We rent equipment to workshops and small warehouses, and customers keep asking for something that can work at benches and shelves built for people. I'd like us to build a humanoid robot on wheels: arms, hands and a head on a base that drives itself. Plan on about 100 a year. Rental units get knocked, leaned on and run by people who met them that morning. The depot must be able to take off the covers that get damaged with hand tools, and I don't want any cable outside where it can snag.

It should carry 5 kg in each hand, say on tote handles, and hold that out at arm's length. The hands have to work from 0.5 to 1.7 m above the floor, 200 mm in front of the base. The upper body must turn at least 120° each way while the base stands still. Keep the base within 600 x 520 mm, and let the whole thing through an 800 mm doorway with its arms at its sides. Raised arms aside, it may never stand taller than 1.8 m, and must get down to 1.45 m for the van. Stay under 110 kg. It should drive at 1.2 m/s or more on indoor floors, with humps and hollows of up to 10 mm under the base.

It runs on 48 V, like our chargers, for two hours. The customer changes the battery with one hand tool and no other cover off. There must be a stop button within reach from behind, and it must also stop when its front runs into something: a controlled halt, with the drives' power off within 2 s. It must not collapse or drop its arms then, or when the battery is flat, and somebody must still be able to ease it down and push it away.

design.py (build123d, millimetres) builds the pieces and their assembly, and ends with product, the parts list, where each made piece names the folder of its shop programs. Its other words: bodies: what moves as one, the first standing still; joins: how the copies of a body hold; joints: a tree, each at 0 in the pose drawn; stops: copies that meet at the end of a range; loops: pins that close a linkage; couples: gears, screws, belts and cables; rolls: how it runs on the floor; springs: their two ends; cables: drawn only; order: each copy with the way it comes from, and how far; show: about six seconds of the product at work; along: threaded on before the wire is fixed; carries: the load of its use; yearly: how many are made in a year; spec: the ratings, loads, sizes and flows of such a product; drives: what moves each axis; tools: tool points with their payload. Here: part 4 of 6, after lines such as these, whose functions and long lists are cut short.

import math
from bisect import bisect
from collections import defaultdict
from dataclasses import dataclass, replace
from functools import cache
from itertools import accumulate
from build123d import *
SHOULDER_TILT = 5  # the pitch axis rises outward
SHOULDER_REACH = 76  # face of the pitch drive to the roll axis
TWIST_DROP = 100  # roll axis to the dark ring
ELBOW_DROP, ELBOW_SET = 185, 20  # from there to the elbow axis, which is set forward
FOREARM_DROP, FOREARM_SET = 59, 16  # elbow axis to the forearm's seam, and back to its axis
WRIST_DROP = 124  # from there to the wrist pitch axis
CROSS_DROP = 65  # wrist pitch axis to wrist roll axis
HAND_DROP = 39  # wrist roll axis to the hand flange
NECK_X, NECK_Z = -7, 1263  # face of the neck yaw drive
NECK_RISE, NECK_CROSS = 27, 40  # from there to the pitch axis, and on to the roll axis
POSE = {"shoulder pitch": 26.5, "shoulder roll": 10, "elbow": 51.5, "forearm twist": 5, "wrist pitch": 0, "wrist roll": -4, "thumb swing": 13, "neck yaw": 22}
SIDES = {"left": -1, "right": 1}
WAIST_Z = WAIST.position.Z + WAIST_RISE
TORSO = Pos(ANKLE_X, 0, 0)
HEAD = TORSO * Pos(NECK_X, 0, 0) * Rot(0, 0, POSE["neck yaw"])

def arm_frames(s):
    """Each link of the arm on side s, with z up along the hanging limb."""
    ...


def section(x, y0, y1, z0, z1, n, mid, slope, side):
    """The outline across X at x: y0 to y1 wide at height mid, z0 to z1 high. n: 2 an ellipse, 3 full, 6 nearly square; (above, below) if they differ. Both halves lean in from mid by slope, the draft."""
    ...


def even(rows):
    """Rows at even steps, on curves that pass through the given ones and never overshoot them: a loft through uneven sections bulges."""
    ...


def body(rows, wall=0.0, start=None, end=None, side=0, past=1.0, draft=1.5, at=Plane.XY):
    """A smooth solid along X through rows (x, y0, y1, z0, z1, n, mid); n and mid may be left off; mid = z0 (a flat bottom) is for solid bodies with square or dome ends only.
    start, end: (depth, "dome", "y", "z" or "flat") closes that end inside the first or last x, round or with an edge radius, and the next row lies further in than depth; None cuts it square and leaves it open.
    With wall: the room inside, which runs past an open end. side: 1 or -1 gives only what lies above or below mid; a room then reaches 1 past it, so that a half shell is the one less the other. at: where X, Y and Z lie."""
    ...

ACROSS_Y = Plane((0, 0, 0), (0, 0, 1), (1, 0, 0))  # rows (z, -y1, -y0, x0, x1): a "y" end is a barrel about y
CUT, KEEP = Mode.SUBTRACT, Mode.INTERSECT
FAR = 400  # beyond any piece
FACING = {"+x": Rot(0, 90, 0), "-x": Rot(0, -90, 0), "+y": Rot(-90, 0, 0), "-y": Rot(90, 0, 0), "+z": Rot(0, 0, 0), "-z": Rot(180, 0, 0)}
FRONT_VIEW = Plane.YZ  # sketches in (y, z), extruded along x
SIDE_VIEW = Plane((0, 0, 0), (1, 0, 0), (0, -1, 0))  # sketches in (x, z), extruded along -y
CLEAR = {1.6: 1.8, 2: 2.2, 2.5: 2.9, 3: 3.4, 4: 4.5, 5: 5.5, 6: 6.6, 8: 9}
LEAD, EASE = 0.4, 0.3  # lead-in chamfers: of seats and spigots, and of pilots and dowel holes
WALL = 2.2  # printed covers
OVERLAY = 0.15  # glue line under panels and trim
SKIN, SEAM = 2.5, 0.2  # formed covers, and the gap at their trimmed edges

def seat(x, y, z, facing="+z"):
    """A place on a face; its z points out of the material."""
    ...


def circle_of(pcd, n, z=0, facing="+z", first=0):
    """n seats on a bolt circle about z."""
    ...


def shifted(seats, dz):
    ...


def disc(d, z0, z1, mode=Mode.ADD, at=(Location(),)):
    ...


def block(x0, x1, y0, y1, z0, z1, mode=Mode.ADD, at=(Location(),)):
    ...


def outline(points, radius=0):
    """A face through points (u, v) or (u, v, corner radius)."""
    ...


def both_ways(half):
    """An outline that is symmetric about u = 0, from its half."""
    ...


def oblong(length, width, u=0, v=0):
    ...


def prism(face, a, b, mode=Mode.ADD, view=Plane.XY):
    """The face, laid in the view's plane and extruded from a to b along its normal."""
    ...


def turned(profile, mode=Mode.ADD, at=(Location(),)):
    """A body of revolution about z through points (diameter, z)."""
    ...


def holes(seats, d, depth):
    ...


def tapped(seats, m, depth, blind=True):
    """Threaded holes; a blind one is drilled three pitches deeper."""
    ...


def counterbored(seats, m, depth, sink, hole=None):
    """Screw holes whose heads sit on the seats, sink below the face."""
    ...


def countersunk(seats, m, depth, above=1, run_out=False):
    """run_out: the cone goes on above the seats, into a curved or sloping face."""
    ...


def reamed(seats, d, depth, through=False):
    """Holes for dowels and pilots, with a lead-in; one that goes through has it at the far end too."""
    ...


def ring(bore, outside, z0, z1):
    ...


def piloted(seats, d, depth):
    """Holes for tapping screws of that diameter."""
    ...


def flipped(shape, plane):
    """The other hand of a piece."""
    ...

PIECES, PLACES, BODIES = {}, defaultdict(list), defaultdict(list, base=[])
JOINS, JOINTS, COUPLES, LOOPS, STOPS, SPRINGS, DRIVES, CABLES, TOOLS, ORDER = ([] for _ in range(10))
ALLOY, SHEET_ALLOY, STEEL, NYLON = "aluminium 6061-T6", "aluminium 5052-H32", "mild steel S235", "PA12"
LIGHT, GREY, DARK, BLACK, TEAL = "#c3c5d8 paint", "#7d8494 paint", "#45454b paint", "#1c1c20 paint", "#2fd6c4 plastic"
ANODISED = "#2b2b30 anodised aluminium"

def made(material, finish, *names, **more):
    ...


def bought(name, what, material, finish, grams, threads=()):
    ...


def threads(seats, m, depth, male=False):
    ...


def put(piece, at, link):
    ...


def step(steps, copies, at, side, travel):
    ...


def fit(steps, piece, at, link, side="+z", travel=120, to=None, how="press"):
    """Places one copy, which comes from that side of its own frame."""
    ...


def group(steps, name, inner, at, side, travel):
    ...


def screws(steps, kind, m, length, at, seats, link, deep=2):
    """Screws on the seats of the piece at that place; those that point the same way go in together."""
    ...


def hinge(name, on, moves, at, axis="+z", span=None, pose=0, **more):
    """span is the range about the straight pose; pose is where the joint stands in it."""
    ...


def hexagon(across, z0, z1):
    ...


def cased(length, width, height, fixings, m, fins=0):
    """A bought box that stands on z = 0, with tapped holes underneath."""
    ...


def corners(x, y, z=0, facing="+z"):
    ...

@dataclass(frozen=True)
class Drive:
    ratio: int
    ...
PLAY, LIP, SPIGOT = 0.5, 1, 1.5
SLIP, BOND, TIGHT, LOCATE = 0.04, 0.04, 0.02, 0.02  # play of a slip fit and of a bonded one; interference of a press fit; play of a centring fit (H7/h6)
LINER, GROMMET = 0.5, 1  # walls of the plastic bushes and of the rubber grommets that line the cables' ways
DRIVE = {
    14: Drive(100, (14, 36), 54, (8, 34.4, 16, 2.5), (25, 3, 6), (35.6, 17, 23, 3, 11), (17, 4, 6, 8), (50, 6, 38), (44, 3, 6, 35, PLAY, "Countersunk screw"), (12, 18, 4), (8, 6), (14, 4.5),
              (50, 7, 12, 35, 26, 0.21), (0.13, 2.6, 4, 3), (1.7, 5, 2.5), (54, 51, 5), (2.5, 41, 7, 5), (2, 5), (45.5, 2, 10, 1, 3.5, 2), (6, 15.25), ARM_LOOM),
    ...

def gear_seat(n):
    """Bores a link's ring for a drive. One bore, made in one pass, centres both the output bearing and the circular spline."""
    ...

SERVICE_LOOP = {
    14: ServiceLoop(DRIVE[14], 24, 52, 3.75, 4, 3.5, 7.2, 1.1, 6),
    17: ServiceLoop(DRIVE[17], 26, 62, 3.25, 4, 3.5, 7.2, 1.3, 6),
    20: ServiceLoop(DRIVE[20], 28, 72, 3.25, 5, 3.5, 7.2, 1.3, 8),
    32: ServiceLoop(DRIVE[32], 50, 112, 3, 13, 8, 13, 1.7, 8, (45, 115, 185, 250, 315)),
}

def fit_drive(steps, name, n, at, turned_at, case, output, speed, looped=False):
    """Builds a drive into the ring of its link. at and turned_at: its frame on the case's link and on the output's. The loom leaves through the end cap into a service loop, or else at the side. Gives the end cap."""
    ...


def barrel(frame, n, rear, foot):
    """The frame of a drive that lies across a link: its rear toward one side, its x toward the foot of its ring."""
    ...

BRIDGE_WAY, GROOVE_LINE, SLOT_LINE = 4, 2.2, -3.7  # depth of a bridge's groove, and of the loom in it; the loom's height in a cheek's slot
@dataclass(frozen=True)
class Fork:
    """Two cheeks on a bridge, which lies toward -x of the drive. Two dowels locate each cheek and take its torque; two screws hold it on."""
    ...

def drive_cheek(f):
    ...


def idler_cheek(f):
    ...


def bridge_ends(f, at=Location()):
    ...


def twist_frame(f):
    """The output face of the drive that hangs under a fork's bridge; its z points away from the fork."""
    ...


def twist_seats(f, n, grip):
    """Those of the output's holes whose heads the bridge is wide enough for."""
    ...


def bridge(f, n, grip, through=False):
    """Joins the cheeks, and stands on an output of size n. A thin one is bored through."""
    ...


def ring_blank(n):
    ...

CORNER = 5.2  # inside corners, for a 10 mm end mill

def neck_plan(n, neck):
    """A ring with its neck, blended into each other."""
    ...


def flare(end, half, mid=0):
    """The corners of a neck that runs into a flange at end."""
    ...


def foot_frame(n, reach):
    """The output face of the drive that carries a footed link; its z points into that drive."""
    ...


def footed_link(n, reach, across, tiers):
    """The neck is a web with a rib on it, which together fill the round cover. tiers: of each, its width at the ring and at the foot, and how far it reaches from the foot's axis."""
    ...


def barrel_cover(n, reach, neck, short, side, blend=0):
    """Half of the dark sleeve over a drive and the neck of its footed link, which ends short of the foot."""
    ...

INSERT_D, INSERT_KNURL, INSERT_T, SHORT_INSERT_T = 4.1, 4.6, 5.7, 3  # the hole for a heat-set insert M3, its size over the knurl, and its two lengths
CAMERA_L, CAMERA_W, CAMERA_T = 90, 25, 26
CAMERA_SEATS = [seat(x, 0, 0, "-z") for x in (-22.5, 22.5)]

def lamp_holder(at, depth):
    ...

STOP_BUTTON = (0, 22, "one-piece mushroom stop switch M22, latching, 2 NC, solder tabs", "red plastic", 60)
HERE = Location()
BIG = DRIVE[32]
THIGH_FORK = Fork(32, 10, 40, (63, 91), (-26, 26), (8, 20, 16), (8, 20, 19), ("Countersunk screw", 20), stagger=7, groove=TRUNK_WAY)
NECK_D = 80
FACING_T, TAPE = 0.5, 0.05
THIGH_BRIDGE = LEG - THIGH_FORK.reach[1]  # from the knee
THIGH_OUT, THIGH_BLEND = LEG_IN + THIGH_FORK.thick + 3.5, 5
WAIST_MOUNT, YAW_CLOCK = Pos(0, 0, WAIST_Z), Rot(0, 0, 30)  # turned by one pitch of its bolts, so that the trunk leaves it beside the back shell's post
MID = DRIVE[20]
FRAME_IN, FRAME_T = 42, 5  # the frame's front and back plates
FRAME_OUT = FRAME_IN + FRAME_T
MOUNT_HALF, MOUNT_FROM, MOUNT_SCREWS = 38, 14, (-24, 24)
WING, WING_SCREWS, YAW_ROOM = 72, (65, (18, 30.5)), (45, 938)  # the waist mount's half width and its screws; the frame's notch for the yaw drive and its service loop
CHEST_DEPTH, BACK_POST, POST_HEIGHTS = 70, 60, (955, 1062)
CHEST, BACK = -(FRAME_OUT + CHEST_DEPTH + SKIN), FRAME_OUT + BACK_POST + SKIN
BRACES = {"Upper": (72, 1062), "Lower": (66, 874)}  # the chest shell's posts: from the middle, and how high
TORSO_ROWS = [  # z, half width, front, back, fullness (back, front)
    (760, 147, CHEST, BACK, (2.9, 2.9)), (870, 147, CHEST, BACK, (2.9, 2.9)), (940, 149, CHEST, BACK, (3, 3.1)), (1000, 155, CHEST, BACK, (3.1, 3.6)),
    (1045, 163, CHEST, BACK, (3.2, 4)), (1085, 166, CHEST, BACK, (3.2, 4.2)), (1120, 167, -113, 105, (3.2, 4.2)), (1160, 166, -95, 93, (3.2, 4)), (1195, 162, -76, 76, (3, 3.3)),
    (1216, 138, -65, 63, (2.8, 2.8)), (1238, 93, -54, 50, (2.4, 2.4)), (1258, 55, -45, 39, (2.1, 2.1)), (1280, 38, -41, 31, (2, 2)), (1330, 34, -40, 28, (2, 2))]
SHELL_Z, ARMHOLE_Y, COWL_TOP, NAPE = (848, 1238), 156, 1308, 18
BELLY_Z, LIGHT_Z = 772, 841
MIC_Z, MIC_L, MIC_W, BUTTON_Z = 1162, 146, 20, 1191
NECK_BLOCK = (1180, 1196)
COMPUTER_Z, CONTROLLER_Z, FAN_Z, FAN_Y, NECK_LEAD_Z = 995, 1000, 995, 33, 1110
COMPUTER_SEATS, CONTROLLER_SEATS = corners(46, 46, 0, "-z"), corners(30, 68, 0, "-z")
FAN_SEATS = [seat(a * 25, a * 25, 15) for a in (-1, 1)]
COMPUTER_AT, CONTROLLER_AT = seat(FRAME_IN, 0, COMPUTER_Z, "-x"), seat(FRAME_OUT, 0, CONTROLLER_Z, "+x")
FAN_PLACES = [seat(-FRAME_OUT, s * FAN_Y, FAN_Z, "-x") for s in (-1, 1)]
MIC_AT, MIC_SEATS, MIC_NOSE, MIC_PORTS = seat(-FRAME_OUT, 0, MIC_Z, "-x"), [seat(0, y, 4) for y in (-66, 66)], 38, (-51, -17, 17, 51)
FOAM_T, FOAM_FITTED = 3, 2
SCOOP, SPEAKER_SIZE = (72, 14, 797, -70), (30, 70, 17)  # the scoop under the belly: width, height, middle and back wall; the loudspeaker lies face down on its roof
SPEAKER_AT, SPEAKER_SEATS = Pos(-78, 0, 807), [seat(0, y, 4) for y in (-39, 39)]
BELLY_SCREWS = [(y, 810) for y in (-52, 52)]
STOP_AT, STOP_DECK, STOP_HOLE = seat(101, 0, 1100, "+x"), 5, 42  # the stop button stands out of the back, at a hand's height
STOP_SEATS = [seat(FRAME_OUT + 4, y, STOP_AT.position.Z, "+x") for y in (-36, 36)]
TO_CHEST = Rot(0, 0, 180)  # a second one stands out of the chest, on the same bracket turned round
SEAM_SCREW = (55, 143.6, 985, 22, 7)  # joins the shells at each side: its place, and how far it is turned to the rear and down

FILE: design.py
def pitch_case(s):
    """The shoulder pitch drive in the torso's frame."""
    root = TORSO.inverse() * arm_frames(s)[0]
    return root * Plane((0, -s * SHOULDER_REACH, 0), (0, 0, -1), (0, -s, 0)).location


def mount_seats(out=0):
    return [seat(x, s * (FRAME_IN + out), (MOUNT_FROM + MID.z_ring[1]) / 2, f) for x in MOUNT_SCREWS for s, f in ((-1, "-y"), (1, "+y"))]


def neck_block_seats(out=0):
    return [seat(s * (FRAME_IN + out), y, sum(NECK_BLOCK) / 2, f) for y in (-16, 16) for s, f in ((-1, "-x"), (1, "+x"))]


def wing_seats(out=0):
    y, heights = WING_SCREWS
    return [seat(s * (FRAME_IN + out), side * y, z, f) for side in (-1, 1) for z in heights for s, f in ((-1, "-x"), (1, "+x"))]


def frame_screw_seats(s):
    """On the outside of the front (-1) or back plate: for M5 screws, and for M6."""
    small = [pitch_case(side) * a for side in (-1, 1) for a in mount_seats(FRAME_T)] + neck_block_seats(FRAME_T)
    return {m: [a for a in seats if a.position.X * s > 0] for m, seats in ((5, small), (6, [WAIST_MOUNT * a for a in wing_seats(FRAME_T)]))}


def brace_seats(x, facing="+x", which=BRACES):
    return [seat(x, s * BRACES[name][0], BRACES[name][1], facing) for name in which for s in (-1, 1)]


def make_waist_mount():
    with BuildPart() as mount:
        prism(outline([(-FRAME_IN, -WING), (FRAME_IN, -WING), (FRAME_IN, WING), (-FRAME_IN, WING)], 2), *BIG.z_ring)
        ring_blank(32)
        fillet([e for e in mount.edges().filter_by(Axis.Z) if abs(e.center().X) > FRAME_IN - 0.1 and 1 < abs(e.center().Y) < YAW_ROOM[0]], CORNER)
        gear_seat(32)
        tapped(wing_seats(), 6, 13)
    return mount.part


def make_frame_mount():
    with BuildPart() as mount:
        prism(outline([(-MOUNT_HALF, -FRAME_IN), (MOUNT_HALF, -FRAME_IN), (MOUNT_HALF, FRAME_IN), (-MOUNT_HALF, FRAME_IN)], 4), MOUNT_FROM, MID.z_ring[1])
        ring_blank(20)
        gear_seat(20)
        tapped(mount_seats(), 5, 9)
    return mount.part


def frame_plate(s):
    x0, x1, out = *sorted((s * FRAME_IN, s * FRAME_OUT)), "+x" if s > 0 else "-x"
    (half, top), foot = YAW_ROOM, WAIST_Z + BIG.z_ring[0]
    prism(outline(both_ways([(half, top, 15), (half, foot), (WING - 1, foot, 6), (84, 850, 30), (84, 1050, 40), (154, 1098, 8), (148, 1178, 8), (26, 1178, 8),
                             (26, NECK_BLOCK[1] + 1, 4)])), x0, x1, view=FRONT_VIEW)
    for side in (-1, 1):
        prism(outline([(side * 44, 1085), (side * 84, 1085), (side * 122, 1112), (side * 122, 1146), (side * 44, 1146)], 8), x0, x1, CUT, FRONT_VIEW)
    for m, seats in frame_screw_seats(s).items():
        holes(seats, CLEAR[m], FRAME_T)
    tapped([seat(s * FRAME_OUT, y, z, out) for y, z in BELLY_SCREWS], 4, FRAME_T, False)


def make_front_frame_plate():
    with BuildPart() as plate:
        frame_plate(-1)
        holes(FAN_PLACES, 56, FRAME_T)
        holes(brace_seats(-FRAME_IN), CLEAR[3], FRAME_T)
        tapped([at * s * Pos(0, 0, -15) for at in FAN_PLACES for s in FAN_SEATS], 4, FRAME_T, False)
        tapped([MIC_AT * s for s in shifted(MIC_SEATS, -4)], 3, FRAME_T, False)
        tapped([TO_CHEST * s for s in shifted(STOP_SEATS, -4)], 4, FRAME_T, False)
        holes([TO_CHEST * seat(FRAME_OUT, 5, STOP_AT.position.Z - 4, "+x")], 8, FRAME_T)  # way of the stop button's lead
    return plate.part


def make_back_frame_plate():
    with BuildPart() as plate:
        frame_plate(1)
        countersunk([at * s for at, seats in ((COMPUTER_AT, COMPUTER_SEATS), (CONTROLLER_AT, CONTROLLER_SEATS)) for s in shifted(seats, FRAME_T)], 4, FRAME_T)
        holes([seat(FRAME_OUT, 0, NECK_LEAD_Z, "+x")], 40, FRAME_T)
        holes(brace_seats(FRAME_OUT), 9, FRAME_T)  # for the driver
        tapped([seat(FRAME_OUT, 0, z, "+x") for z in POST_HEIGHTS], 3, FRAME_T, False)
        tapped(shifted(STOP_SEATS, -4), 4, FRAME_T, False)
    return plate.part


def make_stop_bracket():
    x, _, z = STOP_AT.position
    with BuildPart() as bracket:
        half = [(22, x - STOP_DECK, 3), (24, FRAME_OUT), (42, FRAME_OUT), (42, FRAME_OUT + 4), (29, FRAME_OUT + 4, 2), (27, x, 4)]
        prism(Rot(0, 0, -90) * outline(both_ways(half)), z - 17, z + 17)
        holes([STOP_AT], STOP_BUTTON[1] + 0.3, STOP_DECK)
        holes(STOP_SEATS, CLEAR[4], 4)
    return bracket.part


def make_threaded_insert():
    band = INSERT_D + 0.08
    with BuildPart() as insert:  # two knurled bands, whose teeth melt 0.25 into the wall; they are drawn to the teeth's roots
        turned([(3, 0), (band, 0), (band, -1.7), (3.9, -1.7), (3.9, -2.7), (band, -2.7), (band, -4.4), (3.9, -4.4), (3.9, -INSERT_T), (3, -INSERT_T)])
    return insert.part


def make_computer():
    return cased(110, 110, 72, COMPUTER_SEATS, 4, 11)


def make_motion_controller():
    return cased(76, 152, 26, CONTROLLER_SEATS, 4)


def make_fan():
    with BuildPart() as fan:
        prism(outline([(-30, -30), (30, -30), (30, 30), (-30, 30)], 4), 0, 15)
        disc(57, 0, 15, CUT)
        disc(26, 0, 14)
        block(10, 29, -1, 1, -5, 5, at=[Rot(0, 0, k * 360 / 7) * Pos(0, 0, 7.5) * Rot(50, 0, 0) for k in range(7)])
        holes(corners(25, 25, 15), CLEAR[4], 15)
    return fan.part


def speaker_plan(inset):
    x, y = (size / 2 - inset for size in SPEAKER_SIZE[:2])
    return outline(both_ways([(x, -y), (x, y)]), 7 - inset)


def make_speaker():
    """Its two feet stop on the pan, and leave room for the gasket."""
    with BuildPart() as speaker:
        prism(speaker_plan(0), FOAM_FITTED, FOAM_FITTED + SPEAKER_SIZE[2])
        prism(Rot(0, 0, 90) * oblong(2 * SPEAKER_SEATS[1].position.Y + 7, 7), FOAM_FITTED, 4)
        disc(7, -4, 0, at=SPEAKER_SEATS)
        prism(speaker_plan(5), FOAM_FITTED, FOAM_FITTED + 2, CUT)
        holes(SPEAKER_SEATS, 2.5, 4)
    return speaker.part


def make_speaker_gasket():
    with BuildPart() as gasket:
        prism(speaker_plan(0), 0, FOAM_T)
        prism(speaker_plan(4.5), 0, FOAM_T, CUT)
    return gasket.part


def make_microphone_array():
    with BuildPart() as array:
        block(-8, 8, -72, 72, 0, 4)
        block(-6, 6, -60, 60, 0, MIC_NOSE)
        holes([seat(0, y, MIC_NOSE) for y in MIC_PORTS], 3, 2)
        holes(MIC_SEATS, CLEAR[3], 4)
    return array.part


def make_microphone_gasket():
    with BuildPart() as gasket:
        block(-5.5, 5.5, -58, 58, 0, FOAM_T)
        holes([seat(0, y, FOAM_T) for y in MIC_PORTS], 4, FOAM_T)
    return gasket.part


def make_standoff(length):
    with BuildPart() as post:
        hexagon(5.5, 0, length)
        disc(3, -5, 0)
        tapped([seat(0, 0, length)], 3, 8, False)
    return post.part


@cache
def torso_shape(wall, side):
    """The front (-1) or back half, set in by wall. Shells and panels lie on each other, so all are lofted through the same heights."""
    rows, wires = even([(z, -w, w, front, back, n, 0) for z, w, front, back, n in TORSO_ROWS]), []
    for row, below, above in zip(rows, rows[:1] + rows, rows[1:] + rows[-1:]):
        lean = [math.hypot(1, (above[i] - below[i]) / (above[0] - below[0])) for i in range(1, 5)]
        sizes = [size + inward * wall * k for size, inward, k in zip(row[1:5], (1, -1, 1, -1), lean)]
        wires.append(ACROSS_Y * section(row[0], *sizes, row[5], -side * (1 + 0.1 * wall), math.tan(math.radians(3)) * lean[0], side))
    return Solid.make_loft(wires)


def shell_seats():
    return [seat(BACK - 0.25, 0, z, "+x") for z in POST_HEIGHTS]


def side_seat(s):
    x, y, z, turn, dip = SEAM_SCREW
    return Pos(x, s * y, z) * Rot(0, 0, -s * turn) * Rot(-s * dip, 0, 0) * FACING["+y" if s > 0 else "-y"]


MIC_WINDOW = oblong(MIC_L - 16, 12, 0, MIC_Z)
BACK_VENTS = [oblong(140, 6, 0, z) for z in range(970, 1050, 14)]


def torso_shell(s):
    add(torso_shape(0, s))
    add(torso_shape(SKIN, s), mode=CUT)
    block(SEAM * s, FAR * s, -ARMHOLE_Y, ARMHOLE_Y, *SHELL_Z, KEEP)


def make_chest_shell():
    with BuildPart() as shell:
        torso_shell(-1)
        prism(MIC_WINDOW, -FAR, 0, CUT, FRONT_VIEW)
        disc(STOP_HOLE, 0, 30, CUT, [TO_CHEST * STOP_AT])
    return shell.part


def make_back_shell():
    with BuildPart() as shell:
        torso_shell(1)
        for vent in BACK_VENTS:
            prism(vent, 0, FAR, CUT, FRONT_VIEW)
        disc(STOP_HOLE, 0, 30, CUT, [STOP_AT])
        countersunk(shell_seats() + [side_seat(-1), side_seat(1)], 3, 4)
    return shell.part


def chest_brace(name):
    """It is bonded across the inside of the chest shell. Its screws go in from the back, through the frame, so the shell comes off with its panel on."""
    (y, z), seats = BRACES[name], brace_seats(-FRAME_OUT, which=[name])
    with BuildPart() as brace:
        block(-FAR, -60, -y - 22, y + 22, z - 12, z + 12)
        add(torso_shape(2 * SKIN + 1, -1), mode=CUT)
        turned([(0, 0), (12, 0), (20, -CHEST_DEPTH), (0, -CHEST_DEPTH)], at=seats)
        add(torso_shape(SKIN + 0.1, -1), mode=KEEP)
        holes(seats, INSERT_D, INSERT_T + 2)
    return brace.part


def make_upper_chest_brace():
    return chest_brace("Upper")


def make_lower_chest_brace():
    return chest_brace("Lower")


@cache
def make_left_seam_tongue():
    """It is bonded into the chest shell, backs the seam and takes the back shell's side screw."""
    (x, _, z, *_), boss = SEAM_SCREW, [side_seat(-1) * Pos(0, 0, -SKIN)]
    with BuildPart() as tongue:
        for s in (-1, 1):
            with BuildPart():
                block(0, s * (x + 10), -FAR, -100, z - 40, z + 10)
                add(torso_shape(2 * SKIN + 1, s), mode=CUT)
                if s > 0:
                    disc(10, -INSERT_T - 3, 1, at=boss)
                add(torso_shape(SKIN + 0.1, s), mode=KEEP)
        holes(shifted(boss, 1), INSERT_D, INSERT_T + 5)
    return tongue.part


def make_right_seam_tongue():
    return flipped(make_left_seam_tongue(), Plane.XZ)


def overlay(s, face, thick=WALL):
    """A panel that lies on the front (-1) or back shell, within an outline as seen from the front."""
    prism(face, 0.1 * s, FAR * s, view=FRONT_VIEW)
    add(torso_shape(-thick - OVERLAY, s), mode=KEEP)
    add(torso_shape(-OVERLAY, s), mode=CUT)


def cowl_outline(low, top=COWL_TOP):
    return outline(both_ways([(76, low, 62), (99, low + 110, 150), (99, top)]))


PANEL_FOOT = 1052
BUTTON, BUTTON_HOLE = (Pos(0, BUTTON_Z) * Circle(r).face() for r in (6.5, 7.5))


def make_chest_panel():
    with BuildPart() as panel:
        overlay(-1, cowl_outline(PANEL_FOOT))
        with BuildPart(mode=CUT):
            prism(outline(both_ways([(110, PANEL_FOOT - 5), (110, PANEL_FOOT + 110)])), -FAR, -60, view=FRONT_VIEW)
            prism(outline(both_ways([(66, PANEL_FOOT + 13, 56), (102, PANEL_FOOT + 120)])), -FAR, -60, CUT, FRONT_VIEW)
            add(torso_shape(-1.2 - OVERLAY, -1), mode=CUT)
        prism(oblong(MIC_L + 3, MIC_W + 3, 0, MIC_Z), -FAR, 0, CUT, FRONT_VIEW)
        prism(BUTTON_HOLE, -FAR, 0, CUT, FRONT_VIEW)
        disc(STOP_HOLE, 0, 30, CUT, [TO_CHEST * STOP_AT])
        prism(outline([(-NAPE, COWL_TOP), (-3 * NAPE, COWL_TOP), (-3 * NAPE, COWL_TOP - NAPE)]), -FAR, FAR, CUT, SIDE_VIEW)  # dip behind the chin
    return panel.part


def make_back_cowl():
    with BuildPart() as cowl:
        overlay(1, cowl_outline(1150, COWL_TOP + NAPE))
        prism(outline([(0, COWL_TOP), (2 * NAPE, COWL_TOP + NAPE), (0, COWL_TOP + NAPE)]), -FAR, FAR, CUT, SIDE_VIEW)
    return cowl.part


def make_microphone_grille():
    with BuildPart() as grille:
        overlay(-1, oblong(MIC_L, MIC_W, 0, MIC_Z), 1.4)
        with BuildPart():  # a pad reaches through the shell's window to the microphones' gasket
            prism(oblong(MIC_L - 17, 11, 0, MIC_Z), -FAR, -FRAME_OUT - MIC_NOSE - FOAM_FITTED, view=FRONT_VIEW)
            add(torso_shape(-0.7 - OVERLAY, -1), mode=KEEP)
        holes([seat(-120, y, MIC_Z, "-x") for y in MIC_PORTS], 2, 60)
    return grille.part


def make_chest_lens():
    with BuildPart() as lens:
        overlay(-1, BUTTON, 1.6)
    return lens.part

def belly_slope(t):
    def plan(x, y, r):
        return outline([(-x - 4, -y), (x - 4, -y), (x - 4, y), (-x - 4, y)], r)
    return Solid.make_loft([(Pos(0, 0, z + t) * plan(x - 0.4 * t, y - 0.4 * t, r)).outer_wire() for z, x, y, r in ((BELLY_Z, 50, 47, 43), (BELLY_Z + 200, 316, 347, 160))], True)


LIGHT_BAR = (86, 6, 0, LIGHT_Z)
BELLY_LAMP = seat(CHEST + 7, 0, LIGHT_Z, "+x")


def belly_seats(s, out):
    return [seat(s * (FRAME_OUT + out), y, z, "+x" if s > 0 else "-x") for y, z in BELLY_SCREWS]


def belly_scoop(t):
    wide, high, mid, back = SCOOP
    prism(oblong(wide + 2 * t, high + 2 * t, 0, mid), -FAR, back + t, CUT, FRONT_VIEW)


def belly_pan(s):
    with BuildPart(mode=Mode.PRIVATE) as room:
        add(torso_shape(-OVERLAY, s))
        add(belly_slope(WALL), mode=KEEP)
        disc(12, 0, 90, CUT, belly_seats(s, 0))
        if s < 0:
            belly_scoop(WALL)
    prism(outline([(-140, BELLY_Z), (140, BELLY_Z), (140, 864), (42, 864, 30), (28, 938, 14), (-26, 938, 14), (-44, 884, 30), (-90, 871, 100), (-140, 871)]), -FAR, FAR, view=SIDE_VIEW)
    block(0.1 * s, FAR * s, -FAR, FAR, 0, 1000, KEEP)
    add(belly_slope(0), mode=KEEP)
    add(torso_shape(-WALL - OVERLAY, s), mode=KEEP)
    add(room.part, mode=CUT)
    disc(NECK_D + 4, BELLY_Z, BELLY_Z + 10, CUT)
    counterbored(belly_seats(s, 4), 4, 4, 90)
    for y in (102, 109, 116, 123):
        block(s * 4, s * 48, y, y + 4, 780, 830, CUT, [HERE, Pos(0, -2 * y - 4, 0)])  # vents


def make_front_belly_pan():
    with BuildPart() as pan:
        belly_pan(-1)
        feet = [SPEAKER_AT * s for s in shifted(SPEAKER_SEATS, -4)]
        prism(Pos(SPEAKER_AT.position.X, 0) * speaker_plan(-0.5), SPEAKER_AT.position.Z - 3, SPEAKER_AT.position.Z)
        disc(8, -7, 0, at=feet)
        belly_scoop(0)
        piloted(feet, 2.2, 7)
        for x in (-8.5, -3.5, 1.5, 6.5):  # sound slots in the scoop's roof
            prism(Pos(SPEAKER_AT.position.X + x, 0) * Rot(0, 0, 90) * oblong(54, 3), SCOOP[2], SPEAKER_AT.position.Z, CUT)
        prism(oblong(LIGHT_BAR[0] + 0.3, LIGHT_BAR[1] + 0.3, *LIGHT_BAR[2:]), -FAR, -100, CUT, FRONT_VIEW)
    return pan.part


def make_rear_belly_pan():
    with BuildPart() as pan:
        belly_pan(1)
    return pan.part


def make_belly_light_guide():
    with BuildPart() as guide:
        overlay(-1, oblong(*LIGHT_BAR), WALL + 0.6)
        lamp_holder(BELLY_LAMP, 8)
    return guide.part


def make_shoulder_surround():
    """The left one; it is symmetric fore and aft, so the right one is the same piece."""
    drive = [pitch_case(-1)]
    with BuildPart() as surround:
        prism(outline(both_ways([(40, 996, 42), (70, 1085, 150), (58, 1207, 54)])), ARMHOLE_Y + 0.1, ARMHOLE_Y + 3, view=SIDE_VIEW)
        fillet(surround.faces().sort_by(Axis.Y)[0].edges(), 2)
        turned([(0, -5), (84, -5), (98, 2), (102, 12), (0, 12)], at=drive)
        block(-FAR, FAR, -ARMHOLE_Y - 0.1, 0, 900, 1300, CUT)
        turned([(0, -6), (65, -6), (65, -2.5), (80, -2.5), (93, 4), (96, 30), (0, 30)], CUT, drive)
        turned([(MID.od + 0.2, -3), (MID.od + 6, -3), (MID.od + 6, 7.5), (MID.od + 0.2, 7.5)], at=drive)  # its collar sits on the drive, so that the shells come off behind it
    return surround.part


# ---------------------------------------------------------------- neck and head
SERVO_D, SERVO_L = 34, 44  # the neck's bought actuators, with z from the output face to the rear
SERVO_OUT, SERVO_REAR = circle_of(17, 4, 0, "-z", 45), circle_of(26, 4, SERVO_L, "+z", 45)
BRACKET_T, BRACKET_R, NECK_WAY = 3, 3, 7
NECK_BUSH = seat(0, 0, NECK_Z + BRACKET_T)  # lines the way of the cables that twist there
NOD_Z, TILT_Z = NECK_Z + NECK_RISE, NECK_Z + NECK_RISE + NECK_CROSS
TILT_REAR, CAMERA_STAND = 8, 4
YAW_SERVO, NOD_SERVO, TILT_SERVO = seat(0, 0, NECK_Z, "-z"), seat(0, -SERVO_L / 2, NOD_Z, "+y"), seat(TILT_REAR - SERVO_L, 0, TILT_Z, "+x")
CARRIER_X, CARRIER_TOP, CARRIER_REAR, CARRIER_HALF = TILT_REAR - SERVO_L - BRACKET_T, 1446, 44, 30
EYE_Z, EYE_X = 1406, -63
HEAD_CAMERA = Plane((CARRIER_X - CAMERA_STAND, 0, EYE_Z), (0, -1, 0), (-1, 0, 0)).location
HEAD_ROWS = [(1274, -15, 15, -75, -49, 2.2), (1277, -25, 25, -83, -36, 2.2), (1284, -35, 35, -90, -20, 2.2), (1299, -47, 47, -95, 4, 2.2), (1325, -61, 61, -98, 40, 2.2), (1352, -71, 71, -100, 66, 2.2), (1385, -78, 78, -102, 84, 2.2), (1404, -79, 79, -102, 86, 2.2), (1498, -79, 79, -101, 86, 2.2)]
HEAD_SEAM = 2
HEAD_BOSSES = [(s * y, z) for s in (-1, 1) for y, z in ((56, 1450), (63, 1372))]
CARRIER_SEATS = [seat(CARRIER_REAR, y, 1418, "+x") for y in (-18, 18)]


def make_neck_actuator_case():
    with BuildPart() as case:
        turned([(24.1, 1), (SERVO_D, 1), (SERVO_D, SERVO_L), (6, SERVO_L), (6, 8.1), (27.1, 8.1), (27.1, 4.9), (24.1, 4.9)])
        tapped(SERVO_REAR, 2.5, 6, False)
    return case.part


def make_neck_actuator_output():
    with BuildPart() as flange:
        turned([(6, 0), (24, 0), (24, 5), (27, 5), (27, 8), (6, 8)])
        tapped(SERVO_OUT, 2.5, 6, False)
    return flange.part


POST_TOP = NECK_Z - SERVO_L


def neck_post_seats():
    return [Pos(NECK_X, 0, 0) * YAW_SERVO * s * Pos(0, 0, 25) for s in SERVO_REAR]


def make_neck_post():
    with BuildPart() as post:
        block(-FRAME_IN, FRAME_IN, -24, 24, *NECK_BLOCK)
        disc(40, NECK_BLOCK[1], POST_TOP, at=[Pos(NECK_X, 0, 0)])
        disc(12, NECK_BLOCK[0], POST_TOP, CUT, [Pos(NECK_X, 0, 0)])
        counterbored(neck_post_seats(), 2.5, 25, 50)
        tapped(neck_block_seats(), 5, 9)
    return post.part


def bent(points, view, a, b):
    """A strip of sheet whose middle runs through the points."""
    with BuildSketch() as section:
        with BuildLine():
            FilletPolyline(*points, radius=BRACKET_R + BRACKET_T / 2)
        trace(line_width=BRACKET_T)
    prism(section.sketch, a, b, view=view)


SIDE_MID, REAR_MID, HALF_T = (SERVO_L + BRACKET_T) / 2, TILT_REAR + BRACKET_T / 2, BRACKET_T / 2
YAW_BRACKET = [(-13, NECK_Z + HALF_T), (SIDE_MID, NECK_Z + HALF_T), (SIDE_MID, NOD_Z + 15)]
PITCH_BRACKET = [(-12, -SIDE_MID), (REAR_MID, -SIDE_MID), (REAR_MID, 15)]
CARRIER = [(CARRIER_X + HALF_T, TILT_Z - 14), (CARRIER_X + HALF_T, CARRIER_TOP - HALF_T), (CARRIER_REAR - HALF_T, CARRIER_TOP - HALF_T), (CARRIER_REAR - HALF_T, 1410)]


def make_neck_yaw_bracket():
    with BuildPart() as bracket:
        bent(YAW_BRACKET, FRONT_VIEW, -15, 15)
        holes([YAW_SERVO * s for s in shifted(SERVO_OUT, BRACKET_T)] + [NOD_SERVO * s for s in shifted(SERVO_REAR, BRACKET_T)], CLEAR[2.5], BRACKET_T)
        holes([NECK_BUSH], NECK_WAY + 2 * LINER, BRACKET_T)
        holes([NOD_SERVO * Pos(0, 0, SERVO_L + BRACKET_T)], NECK_WAY, BRACKET_T)
    return bracket.part


def make_neck_bush():
    return ring(NECK_WAY, NECK_WAY + 2 * LINER - 0.1, -BRACKET_T, 0)


def make_neck_pitch_bracket():
    with BuildPart() as bracket:
        bent(PITCH_BRACKET, Plane.XY, NOD_Z - 13, TILT_Z + 15)
        block(TILT_REAR - BRACKET_R - 1, FAR, -FAR, FAR, 0, TILT_Z - 15, CUT)
        disc(24, -BRACKET_T, 0, at=[NOD_SERVO])  # seat of the actuator's flange
        holes([NOD_SERVO * s for s in shifted(SERVO_OUT, BRACKET_T)] + [TILT_SERVO * s for s in shifted(SERVO_REAR, BRACKET_T)], CLEAR[2.5], BRACKET_T)
        holes([NOD_SERVO, TILT_SERVO * Pos(0, 0, SERVO_L + BRACKET_T)], NECK_WAY, BRACKET_T)
    return bracket.part


def make_head_carrier():
    with BuildPart() as carrier:
        bent(CARRIER, SIDE_VIEW, -CARRIER_HALF, CARRIER_HALF)
        holes([TILT_SERVO * s for s in shifted(SERVO_OUT, BRACKET_T)], CLEAR[2.5], BRACKET_T)
        holes([HEAD_CAMERA * s for s in shifted(CAMERA_SEATS, CAMERA_STAND + BRACKET_T)], CLEAR[3], BRACKET_T)
        holes([TILT_SERVO], 7, BRACKET_T)
        holes([HEAD_CAMERA * Pos(0, 0, -CAMERA_STAND)], 10, BRACKET_T)
        tapped(CARRIER_SEATS, 3, BRACKET_T, False)
    return carrier.part


def make_camera_spacer():
    return ring(3.2, 6, 0, CAMERA_STAND)


@cache
def head_shape(wall=0):
    return body(HEAD_ROWS[bool(wall):], wall, end=(84, "dome"), past=0, draft=0, at=ACROSS_Y)


FACE_MOUTH, FACE_HOLLOW = (136, 84, 1391, 38), 22  # width, height, middle and corner radius of the recess; radius of its back
FACE_SILL, SILL_SLOPE = (-60, 1385), 41  # where its lower face begins, and how that falls
SILL = Pos(FACE_SILL[0], 0, FACE_SILL[1]) * Rot(0, -SILL_SLOPE, 0) * Rot(0, 0, -90)  # x across the face, y up the slope
WINDOW, WINDOW_SIZE, WINDOW_SUNK, WINDOW_T = SILL * Pos(0, -31, 0), (68, 15), 3, 1.5
COLOUR_CAMERA, COLOUR_CAMERA_SIZE = WINDOW * Pos(0, 0, -WINDOW_SUNK - 0.3), (8, 14)


def face_recess(t):
    """The hollow in the visor, grown by t: an oval mouth, a roof and a sloping sill."""
    (wide, high, z, r), (x, sill) = FACE_MOUTH, FACE_SILL
    fall = math.tan(math.radians(SILL_SLOPE))
    with BuildPart() as recess:
        prism(outline([(x - 70, 1452 + 1.2 * t), (x + 12 + 1.6 * t, sill + 12 * fall, FACE_HOLLOW + t), (x - 70, sill - 70 * fall - 1.3 * t)]), -FAR, FAR, view=SIDE_VIEW)
        prism(outline(both_ways([(wide / 2 + t, z - high / 2 - t), (wide / 2 + t, z + high / 2 + t)]), r + t), -FAR, 0, KEEP, FRONT_VIEW)
    return recess.part


def window_outline(grow):
    return oblong(*(size + 2 * grow for size in WINDOW_SIZE))


def make_face_window():
    with BuildPart() as pane:
        prism(window_outline(0), 0, WINDOW_T)
    return pane.part


def make_colour_camera():
    d, length = COLOUR_CAMERA_SIZE
    with BuildPart() as camera:
        turned([(0, -length), (d, -length), (d, 0), (d - 2, 0), (d - 4, -0.8), (0, -0.8)])
    return camera.part


def eye_socket(t):
    """The camera's pocket in the wedge's upper face."""
    prism(oblong(CAMERA_L + 11 + 2 * t, CAMERA_W + 5 + 2 * t, 0, EYE_Z + 1), -FAR, EYE_X + t, CUT, FRONT_VIEW)


NECK_MOUTH = ((0, 1270, 66, 56), (4, 1332, 46, 55))


def head_half(s, bosses):
    """bosses: cylinders along x, each from a seat to the wall."""
    with BuildPart(mode=Mode.PRIVATE) as room:
        add(head_shape(WALL))
        for d, seats in bosses:
            disc(d, 0, 130, CUT, seats)
        if s < 0:
            add(face_recess(WALL), mode=CUT)
            prism(window_outline(WALL), -WINDOW_SUNK - 4, 0, CUT, Plane(WINDOW))
            eye_socket(WALL)
    add(head_shape())
    add(room.part, mode=CUT)
    block(HEAD_SEAM + 0.05 * s, FAR * s, -FAR, FAR, 1200, 1600, KEEP)
    add(Solid.make_loft([Wire([Edge.make_ellipse(a, b, Plane((x, 0, z)))]) for x, z, a, b in NECK_MOUTH], True), mode=CUT)


def seam_seats(facing, out=0):
    return [seat(HEAD_SEAM + out, y, z, facing) for y, z in HEAD_BOSSES]


def make_visor():
    with BuildPart() as visor:
        head_half(-1, [(8, seam_seats("-x"))])
        add(face_recess(0), mode=CUT)
        eye_socket(0)
        prism(oblong(CAMERA_L + 1, CAMERA_W + 1, 0, EYE_Z), EYE_X - 1, EYE_X + 9, CUT, FRONT_VIEW)
        prism(window_outline(0.2), -WINDOW_SUNK, 1, CUT, Plane(WINDOW))  # the colour camera looks through a second window, in the sill
        holes([WINDOW], COLOUR_CAMERA_SIZE[0] + 0.1, WINDOW_SUNK + 5)
        holes([seat(-52, s * 50, 1297, "+y" if s > 0 else "-y") for s in (-1, 1)], 6, 14)  # vents in the jaw
        piloted(seam_seats("+x"), 2.9, 11)
    return visor.part


def make_rear_head_shell():
    with BuildPart() as shell:
        head_half(1, [(10, seam_seats("+x") + CARRIER_SEATS)])
        counterbored(seam_seats("+x", 4) + shifted(CARRIER_SEATS, 4), 3, 4, 100)
    return shell.part


made(ALLOY, ANODISED, "Frame mount", "Waist mount", "Front frame plate", "Back frame plate", "Neck post")
made(SHEET_ALLOY, ANODISED, "Neck yaw bracket", "Neck pitch bracket", "Head carrier")
made("ABS", LIGHT, "Chest shell", "Back shell")
made(NYLON, DARK, "Chest panel", "Back cowl", "Front belly pan", "Rear belly pan")
made(NYLON, "#5a5a60 paint", "Microphone grille")
made(NYLON, BLACK, "Shoulder surround", "Stop bracket")
made(NYLON, "white plastic", "Upper chest brace", "Lower chest brace", "Left seam tongue", "Right seam tongue")
made(NYLON, "gloss black paint", "Visor")
made("acrylic", "#77798c plastic", "Face window")
bought("Colour camera", "colour camera module 8 x 14, USB, 5 V", "plastic", "black plastic", 2)
made(NYLON, "#6d7194 paint", "Rear head shell")
made("resin", TEAL, "Belly light guide")
made("resin", "#55555c plastic", "Chest lens")
NECK_SERVO = "servo actuator 34 mm, hollow, with strain wave gear 100 to 1 and driver, 24 V, 2.4 N m"
bought("Neck actuator case", NECK_SERVO, "aluminium", "black anodised aluminium", 130, threads(SERVO_REAR, 2.5, 6))
bought("Neck actuator output", NECK_SERVO, "steel", "bright steel", 25, threads(SERVO_OUT, 2.5, 6))
bought("Neck bush", f"nylon bush {NECK_WAY} x {NECK_WAY + 2 * LINER:g} x {BRACKET_T}", "nylon", "white plastic", 0.04)
bought("Computer", "embedded computer 275 TOPS with heat sink, 12 V 60 W", "aluminium", "dark grey anodised aluminium", 880, threads(COMPUTER_SEATS, 4, 10))
bought("Motion controller", "real-time controller with five CAN FD ports, network switch, inertial sensor, 48 V 25 W, with fused outputs 48 V 2 x 15 A, 24 V 3 A and 12 V 8 A", "aluminium", "black anodised aluminium", 520, threads(CONTROLLER_SEATS, 4, 10))
bought("Fan", "axial fan 60 x 60 x 15, 12 V 1.5 W, 28 m3/h", "plastic", "black plastic", 35)
bought("Threaded insert", f"heat-set insert M3 x {INSERT_T}, knurled {INSERT_KNURL}", "brass", "brass", 0.3, threads([seat(0, 0, 0)], 3, INSERT_T))
bought("Speaker", "boxed loudspeaker {1} x {0} x {2}, 4 ohm, 5 W".format(*SPEAKER_SIZE), "plastic", "black plastic", 40)
made("foam", "dark grey foam", "Speaker gasket", "Microphone gasket")
bought("Microphone array", "linear array of four microphones, USB 5 V", "plastic", "black plastic", 45)
bought("Camera spacer", "aluminium spacer 3.2 x 6 x 4", "aluminium", "aluminium", 0.3)
bought(f"Standoff {BACK_POST}", f"hexagon standoff M3 x {BACK_POST}, male and female", "brass", "nickel", 13, threads([seat(0, 0, 0)], 3, 5, True) + threads([seat(0, 0, BACK_POST)], 3, 8))


def neck_actuator(steps, name, at, turned_at, case, output, axis, span, pose=0):
    pair = [put("Neck actuator case", at, case), put("Neck actuator output", turned_at, output)]
    step(steps, pair, at, "-z", 20)
    hinge(name, case, output, turned_at, axis, span, pose)
    DRIVES.append({"joint": name, "by": pair, "rated": 2.4, "peak": 4.8, "speed": 120, "brake": False})


SHOULDER_BEARINGS = []


def screw_frame(s):
    for m, seats in frame_screw_seats(s).items():
        screws(ORDER, "Button screw", m, {5: 12, 6: 16}[m], TORSO, seats, "torso")


def fit_stop_button(steps, name, at):
    aside = []
    fit(aside, "Stop bracket", at, "torso")
    fit(aside, "Stop button", at * STOP_AT, "torso", travel=45)
    fit(aside, f"Panel nut {STOP_BUTTON[1]}", at * STOP_AT * seat(0, 0, -STOP_DECK, "-z"), "torso", travel=35)
    group(steps, name, aside, at, "+x", 20)
    screws(steps, "Button screw", 4, 8, at, STOP_SEATS, "torso")


def build_torso():
    back, front, neck = [], [], []
    fit(back, "Back frame plate", TORSO, "torso")
    for piece, at, seats in (("Computer", COMPUTER_AT, COMPUTER_SEATS), ("Motion controller", CONTROLLER_AT, CONTROLLER_SEATS)):
        fit(back, piece, TORSO * at, "torso", travel=20)
        screws(back, "Countersunk screw", 4, 12, TORSO * at, shifted(seats, FRAME_T), "torso")
    fit_stop_button(back, "stop button", TORSO)
    group(ORDER, "back plate", back, TORSO, "+x", 100)
    for side, s in SIDES.items():
        aside, at = [], TORSO * pitch_case(s)
        fit(aside, "Frame mount", at, "torso")
        fit_drive(aside, f"{side} shoulder pitch", 20, at, roll_case(s) * foot_frame(20, SHOULDER_REACH), "torso", f"{side} shoulder", 150, True)
        SHOULDER_BEARINGS.append(f"Output bearing outer 20-{len(PLACES['Output bearing outer 20'])}")
        group(ORDER, f"{side} shoulder drive", aside, TORSO, "-x", 60)
    fit(neck, "Neck post", TORSO, "torso")
    neck_actuator(neck, "neck yaw", TORSO * Pos(NECK_X, 0, 0) * YAW_SERVO, HEAD * YAW_SERVO, "torso", "neck", "-z", (-90, 90), POSE["neck yaw"])
    screws(neck, "Cap screw", 2.5, 30, TORSO, neck_post_seats(), "torso")
    group(ORDER, "neck post", neck, TORSO, "-x", 60)
    screw_frame(1)
    fit(front, "Front frame plate", TORSO, "torso")
    for at in FAN_PLACES:
        fit(front, "Fan", TORSO * at, "torso", travel=20)
        screws(front, "Button screw", 4, 20, TORSO * at, FAN_SEATS, "torso")
    array = fit(front, "Microphone array", TORSO * MIC_AT, "torso", travel=20)
    screws(front, "Button screw", 3, 8, TORSO * MIC_AT, MIC_SEATS, "torso")
    fit(front, "Microphone gasket", TORSO * MIC_AT * Pos(0, 0, MIC_NOSE), "torso", travel=10, to=array, how="glue")
    fit_stop_button(front, "chest stop button", TORSO * TO_CHEST)
    group(ORDER, "front plate", front, TORSO, "-x", 40)
    screw_frame(-1)


def cover_torso():
    chest, pan, light = [], [], []
    shell = fit(chest, "Chest shell", TORSO, "torso")
    inside = {f"{name} chest brace": brace_seats(-FRAME_OUT, which=[name]) for name in BRACES} | {f"{side.title()} seam tongue": shifted([side_seat(s)], -SKIN - 0.3) for side, s in SIDES.items()}
    for piece, seats in inside.items():
        aside = []
        copy = fit(aside, piece, TORSO, "torso", to=shell, how="glue")
        for at in seats:
            fit(aside, "Threaded insert", TORSO * at, "torso", travel=10, to=copy)
        group(chest, piece.lower(), aside, TORSO, "+x", 130)
    for piece in ("Chest panel", "Microphone grille", "Chest lens"):
        fit(chest, piece, TORSO, "torso", "-x", 140, shell, "glue")
    group(ORDER, "chest", chest, TORSO, "-x", 200)
    screws(ORDER, "Cap screw", 3, 10, TORSO, brace_seats(-FRAME_IN), "torso", 90)
    step(ORDER, [put(f"Standoff {BACK_POST}", TORSO * seat(FRAME_OUT, 0, z, "+x"), "torso") for z in POST_HEIGHTS], TORSO, "+x", 15)
    shell = fit(ORDER, "Back shell", TORSO, "torso", "+x", 140)
    screws(ORDER, "Countersunk screw", 3, 8, TORSO, shell_seats() + [side_seat(-1), side_seat(1)], "torso")
    fit(ORDER, "Back cowl", TORSO, "torso", "+x", 140, shell, "glue")
    fit(ORDER, "Rear belly pan", TORSO, "torso", "+x", 140)
    belly = fit(pan, "Front belly pan", TORSO, "torso")
    fit(pan, "Speaker gasket", TORSO * SPEAKER_AT, "torso", travel=20, to=belly, how="glue")
    fit(pan, "Speaker", TORSO * SPEAKER_AT, "torso", travel=20)
    screws(pan, "Tapping screw", 2.2, 9.5, TORSO * SPEAKER_AT, SPEAKER_SEATS, "torso")
    group(ORDER, "front belly pan", pan, TORSO, "-x", 140)
    screws(ORDER, "Cap screw", 4, 8, TORSO, belly_seats(1, 4) + belly_seats(-1, 4), "torso")
    guide = fit(light, "Belly light guide", TORSO, "torso", to=belly, how="glue")
    fit(light, "Lamp", TORSO * BELLY_LAMP, "torso", travel=6, to=guide, how="glue")
    group(ORDER, "belly light", light, TORSO, "-x", 30)
    for turn, bearing in zip((0, 180), SHOULDER_BEARINGS):
        fit(ORDER, "Shoulder surround", TORSO * Rot(0, 0, turn), "torso", (0, -1, math.tan(math.radians(SHOULDER_TILT))), 40, bearing, "glue")


def build_neck():
    nod, tilt, aside = HEAD * NOD_SERVO, HEAD * TILT_SERVO, []
    bracket = fit(ORDER, "Neck yaw bracket", HEAD, "neck", travel=40)
    fit(ORDER, "Neck bush", HEAD * NECK_BUSH, "neck", travel=10, to=bracket, how="glue")
    screws(ORDER, "Cap screw", 2.5, 8, HEAD * YAW_SERVO, shifted(SERVO_OUT, BRACKET_T), "neck")
    neck_actuator(ORDER, "neck pitch", nod, nod, "neck", "neck cross", "-z", (-25, 25))
    screws(ORDER, "Cap screw", 2.5, 8, nod, shifted(SERVO_REAR, BRACKET_T), "neck")
    fit(ORDER, "Neck pitch bracket", HEAD, "neck cross", travel=60)
    screws(ORDER, "Cap screw", 2.5, 8, nod, shifted(SERVO_OUT, BRACKET_T), "neck cross")
    neck_actuator(ORDER, "neck roll", tilt, tilt, "neck cross", "head", "+z", (-25, 25))
    screws(ORDER, "Cap screw", 2.5, 8, tilt, shifted(SERVO_REAR, BRACKET_T), "neck cross")
    fit(aside, "Head carrier", HEAD, "head")
    step(aside, [put("Camera spacer", HEAD * HEAD_CAMERA * s, "head") for s in CAMERA_SEATS], HEAD, "-x", 15)
    fit(aside, "Depth camera", HEAD * HEAD_CAMERA, "head", travel=15)
    screws(aside, "Cap screw", 3, 10, HEAD * HEAD_CAMERA, shifted(CAMERA_SEATS, CAMERA_STAND + BRACKET_T), "head")
    group(ORDER, "head carrier", aside, HEAD, "-x", 40)
    screws(ORDER, "Cap screw", 2.5, 8, tilt, shifted(SERVO_OUT, BRACKET_T), "head")


def cover_head():
    fit(ORDER, "Rear head shell", HEAD, "head", "+x", 100)
    screws(ORDER, "Cap screw", 3, 8, HEAD, shifted(CARRIER_SEATS, 4), "head")
    aside = []
    visor = fit(aside, "Visor", HEAD, "head")
    fit(aside, "Colour camera", HEAD * COLOUR_CAMERA, "head", travel=20, to=visor, how="glue")
    fit(aside, "Face window", HEAD * WINDOW * Pos(0, 0, TAPE - WINDOW_SUNK), "head", travel=8, to=visor, how="glue")
    group(ORDER, "face", aside, HEAD, "-x", 110)
    screws(ORDER, "Tapping screw", 2.9, 13, HEAD, seam_seats("+x", 4), "head")


# ---------------------------------------------------------------- arms; both are built alike, with the outputs toward -y and -x
class HousedDrive(Drive):
    """A bought actuator in a drum of its link. Its output flange and its idler's stub are those of size 14."""
    length = 53.5


DRIVE[11] = HousedDrive(**vars(DRIVE[14]) | {"torque": (8.9, 11), "od": 47})  # the wrist roll
ROLL_D, ROLL_FLANGE, ROLL_REAR = 42, 32, 50.5  # the actuator's case and output, and its rear face on the drum's floor
ROLL_INLET, ROLL_WAY = 17.5, 7  # where the loom goes into it, behind the drum's middle; that hole
SHOULDER_FORK = Fork(20, 6, 27, (41, 55), (-23, 23), (5, 14, 9), (5, 16, 18.5), ("Button screw", 14), (2.5, 6, 42))
ELBOW_FORK = Fork(17, 5, 22, (35.5, 45.5), (-19, 19), (4, 12, 8), (4, 12, 15), ("Countersunk screw", 12), (2.5, 6, 30), lean=38, set_back=FOREARM_SET)
CROSS_FORK = Fork(14, 5, 18, (27.7, 34.5), (-4, 26), (3, 10, 6.5), (3, 10, 12), ("Countersunk screw", 12))
WRIST_FORK = Fork(11, 4.5, 17.5, (24.2, 30.6), (-13, 13), (2.5, 12, 6), (2.5, 8, 10.4), ("Countersunk screw", 12), (2, 6, 22))
GRIP = {"shoulder": 7, "elbow": 5, "wrist": 3.2}  # of the screws in each bridge
SHOULDER_NECK = 66
SHOULDER_WEB, SHOULDER_RIB = (41, 34, 20), (25, 19, 26.5)  # of the link inside that cover
SHOULDER_ROWS = [(-97, -42, 42, -42, 42, 2), (-76, -49.5, 49.5, -42, 42, 2.3), (-55, -55.5, 55.5, -42, 42, 2.8), (-28, -56, 56, -45, 45, 3.7), (-8, -56, 56, -47.5, 47.5, 4.5), (0, -56, 56, -48, 48, 4.6)]
UPPER_ROWS = [(-185, -40.5, 40.5, -46, 10, 3.4), (-160, -40.5, 40.5, -42, 29, 2.9), (-138, -40, 40, -39, 36, 2.4), (-112, -39.5, 39.5, -39, 39, 2.1), (-60, -41, 41, -41, 41, 2), (-4.5, -42, 42, -42, 42, 2)]
ELBOW_ROWS = [(0.5 - FOREARM_DROP, -36, 36, -20, 52, (2, 2), 16), (-47, -48, 48, -21, 54.5, (2.15, 2.2), 14), (-26, -50.5, 50.5, -34, 56, (4, 2.7), 10), (-12, -50.5, 50.5, -41, 52, (4, 3.1), 4), (0, -50.5, 50.5, -43, 43, (3.4, 3.4), 0)]
FOREARM_ROWS = [(-160, -44, 44, -32, 32, 5), (-130, -45, 45, -35, 35, 4.2), (-108, -44, 44, -35, 35, 3.4), (-70, -34, 34, -33.5, 33.5, 2.3), (-38, -33.5, 33.5, -33.5, 33.5, 2), (-14, -34, 34, -34, 34, 2), (0, -35.5, 35.5, -35.5, 35.5, 2)]

WRIST_STEM = [(0.5 - HAND_DROP, 53.2, 52.8, 26), (-35, 60, 42, 17), (-31, 66.5, 33, 7), (-26, 68.4, 30.6, 4.5), (-19, 69, 32.5, 4), (-10, 69, 36.5, 4), (0, 69, 41, 4)]  # height, length, width, corner
WRIST_LOBE = 43
CAPS = {"Shoulder": (57, 56), "Elbow": (41, 50), "Wrist": (32, 35)}  # diameter, and distance from the middle
CAP_T, WEB = 1.5, 2
TUBES = {  # size, outside, bore, length from the output face, plug, radial screw and its length, place of the covers' screws
    "upper": (17, 72, 66, 125, 12, 4, 10, 100), "fore": (14, 60, 54.5, 101, 10, 3, 8, 87.5)}
COVER_SCREW = {"upper": ("Button screw", 3, 5), "fore": ("Countersunk screw", 2.5, 5)}  # through a boss 2 thick
UPPER_TWIST = seat(0, 0, TWIST_DROP - SHOULDER_FORK.reach[1], "-z")  # in the upper arm's frame
FORE_TWIST = seat(0, 0, FOREARM_DROP - ELBOW_FORK.reach[1], "-z")
ELBOW_CASE = barrel(Pos(-ELBOW_SET, 0, -ELBOW_DROP), 17, "+y", "+z")
PITCH_CASE = barrel(Pos(0, 0, -WRIST_DROP), 14, "+y", "+z")
ROLL_CASE = barrel(Pos(0, 0, -CROSS_DROP), 11, "+x", "+z")


def roll_case(s):
    return barrel(arm_frames(s)[1], 20, "+x", "+y" if s < 0 else "-y")


def make_shoulder_link():
    return footed_link(20, SHOULDER_REACH, 54, (SHOULDER_WEB, SHOULDER_RIB))


def make_shoulder_barrel_a():
    return barrel_cover(20, SHOULDER_REACH, SHOULDER_NECK, 5.5, 1)


def make_shoulder_barrel_b():
    return barrel_cover(20, SHOULDER_REACH, SHOULDER_NECK, 5.5, -1)


def make_shoulder_drive_cheek():
    return drive_cheek(SHOULDER_FORK)


def make_shoulder_idler_cheek():
    return idler_cheek(SHOULDER_FORK)


def make_shoulder_bridge():
    return bridge(SHOULDER_FORK, 17, GRIP["shoulder"])


def make_elbow_drive_cheek():
    return drive_cheek(ELBOW_FORK)


def make_elbow_idler_cheek():
    return idler_cheek(ELBOW_FORK)


ELBOW_TONGUE, ELBOW_WELL = 38, (9, 38)  # width of the bridge's tongue; width of the loom's well in it, and its floor below the elbow axis


def make_elbow_bridge():
    """Its bar joins the cheeks in the point of the elbow; a tongue reaches from there under the barrel, and stands on the forearm's output."""
    f, d, span = ELBOW_FORK, DRIVE[14], DRIVE[17].span
    (near, far), leant = f.reach, Rot(0, 0, -f.lean)
    bar = [tuple((leant * Pos(-r, t)).position)[:2] for r, t in ((far, f.sides[0]), (far, f.sides[1]), (near, f.sides[1]), (near, f.sides[0]))]
    front, rear, under = f.set_back - ELBOW_TONGUE / 2, f.set_back + ELBOW_TONGUE / 2, [leant * twist_frame(f)]
    with BuildPart() as part:
        prism(outline(bar), 0, span)
        prism(outline([(-far, front), (-far, rear), *bar[1:3], (-near, near * math.tan(math.radians(f.lean / 2)), CORNER), (-near, front)]), (span - ELBOW_TONGUE) / 2, (span + ELBOW_TONGUE) / 2)
        block(-FAR, -far, -FAR, FAR, 0, span, CUT)
        reamed(under, d.pilot_bore, SPIGOT + PLAY)
        disc(d.tube[0], -far, 0, CUT, under)
        disc(2 * CORNER, 0, span, CUT, [leant * Pos(CORNER - near - BRIDGE_WAY, 0, 0)])  # cable way
        prism(oblong(2 * ELBOW_WELL[0] + 4, ELBOW_WELL[0], f.set_back + 6, span / 2), -ELBOW_WELL[1], 0, CUT, FRONT_VIEW)
        counterbored([leant * s for s in twist_seats(f, 14, GRIP["elbow"])], d.output[1], GRIP["elbow"], far)
        bridge_ends(f, leant)
    return part.part


def make_cross_drive_cheek():
    return drive_cheek(CROSS_FORK)


def make_cross_idler_cheek():
    return idler_cheek(CROSS_FORK)


def make_wrist_drive_cheek():
    return drive_cheek(WRIST_FORK)


def make_wrist_idler_cheek():
    return idler_cheek(WRIST_FORK)


def make_wrist_bridge():
    return bridge(WRIST_FORK, 14, GRIP["wrist"], through=True)


def plug_seats(which, d):
    _, _, _, length, plug, *_ = TUBES[which]
    return circle_of(d, 4, length - plug / 2, "+x", 45)


def tube_cover_seats(which, out=0):
    return circle_of(TUBES[which][1] + 2 * out, 2, TUBES[which][7], "+x", 90)


def arm_tube(which):
    n, od, bore, length, _, m, *_ = TUBES[which]
    with BuildPart() as tube:
        disc(od, DRIVE[n].z_ring[0], length)
        turned([(0, DRIVE[n].z_ring[1]), (bore, DRIVE[n].z_ring[1]), (bore, length - LEAD), (bore + 2 * LEAD, length), (0, length)], CUT)
        gear_seat(n)
        countersunk(plug_seats(which, od - 0.8), m, (od - bore) / 2 + 0.5, run_out=True)
        tapped(tube_cover_seats(which), COVER_SCREW[which][1], (od - bore) / 2 + 0.5, False)
    return tube.part


def make_upper_arm_tube():
    return arm_tube("upper")


def make_forearm_tube():
    return arm_tube("fore")


def plug_frame(which):
    """The twist drive's frame in that of the drive at the tube's far end."""
    return ELBOW_CASE.inverse() * UPPER_TWIST if which == "upper" else PITCH_CASE.inverse() * FORE_TWIST


LOOM_NOTCH = 5  # flat of the notch in a plug's rim, over the service loop's outlet and its spur


def plugged_link(which, n, arm):
    _, _, bore, length, plug, m, screw, _ = TUBES[which]
    at, outlet = [plug_frame(which)], SERVICE_LOOP[n].outlet
    notch = Rot(*outlet.orientation) * Pos(bore / 2, LOOM_NOTCH / 2, 0) * Rot(0, 0, 90)
    with BuildPart() as link:
        prism(neck_plan(n, arm), DRIVE[n].z_ring[0] + 7, DRIVE[n].z_ring[1])
        block(plug_reach(which), FAR, -FAR, FAR, 0, FAR, CUT)
        ring_blank(n)
        disc(bore - SLIP, length - plug, length, at=at)
        prism(oblong(2 * CORNER + LOOM_NOTCH, 2 * CORNER), length - plug, length, CUT, Plane(at[0] * notch))  # cable way
        gear_seat(n)
        tapped([at[0] * s for s in plug_seats(which, bore)], m, screw - 1)
    return link.part


def plug_reach(which):
    return plug_frame(which).position.X - TUBES[which][3]


def make_elbow_link():
    reach = plug_reach("upper")
    return plugged_link("upper", 17, [(15, 1), (50, 1, 6), (68, ELBOW_SET - 13, 20), *flare(reach, 13, ELBOW_SET), (55, ELBOW_SET + 13, 20), (5, 24)])


def make_wrist_link():
    reach = plug_reach("fore")
    return plugged_link("fore", 14, [(10, -12), *flare(reach, 12), (10, 12)])


CROSS_NECK, CROSS_GROOVE, CROSS_TURN = 15, 6, 15  # half its width; the groove in its bridge, and where that turns toward the inlet
CROSS_BRIDGE = ROLL_CASE.inverse() * barrel(HERE, 14, "+y", "+z")  # the pitch drive's frame in the roll drive's


def roll_seats(z):
    return circle_of(32, 6, z, first=30)


def cross_groove():
    """The loom comes in from the drive cheek, and goes down through the neck."""
    middle, end = DRIVE[11].span / 2, DRIVE[14].span / 2
    lane = middle + CROSS_FORK.loom_turn.Y
    with BuildLine(mode=Mode.PRIVATE) as groove:
        FilletPolyline((end + CROSS_GROOVE, lane), (end - CROSS_TURN, lane), (0, middle + ROLL_INLET), radius=10)
    return groove.wire()


def make_wrist_cross():
    """The pitch fork's bridge, and under it the drum that holds the roll actuator."""
    d, span, (near, far) = DRIVE[11], DRIVE[14].span, CROSS_FORK.reach
    under, top = CROSS_DROP - far, CROSS_DROP - near
    half = [(10, CROSS_NECK), (under, CROSS_NECK, CORNER + 1), (under, span / 2), (top, span / 2)]
    with BuildPart() as cross:
        prism(neck_plan(11, [(x, -y, *r) for x, y, *r in half] + half[::-1]), *(d.span / 2 + y for y in CROSS_FORK.sides))
        disc(d.od, PLAY, d.length)
        reamed([seat(0, 0, PLAY, "-z")], ROLL_D + SLIP, ROLL_REAR - PLAY)
        disc(d.ball[0] + 1, ROLL_REAR, d.length, CUT)
        countersunk(roll_seats(d.length), 2.5, d.length - ROLL_REAR)
        with BuildSketch() as groove:
            trace(cross_groove(), CROSS_GROOVE)
        prism(groove.sketch, top - BRIDGE_WAY, top, CUT, FRONT_VIEW)
        holes([seat(top, 0, d.span / 2 + ROLL_INLET, "+x")], ROLL_WAY, top)
        bridge_ends(CROSS_FORK, CROSS_BRIDGE)
    return cross.part


def roll_race(gap):
    """The parting between the actuator's output and its case."""
    return [(ROLL_FLANGE + gap, 4 - gap), (ROLL_FLANGE + 3 + gap, 4 - gap), (ROLL_FLANGE + 3 + gap, 10 + gap), (DRIVE[11].tube[1], 10 + gap)]
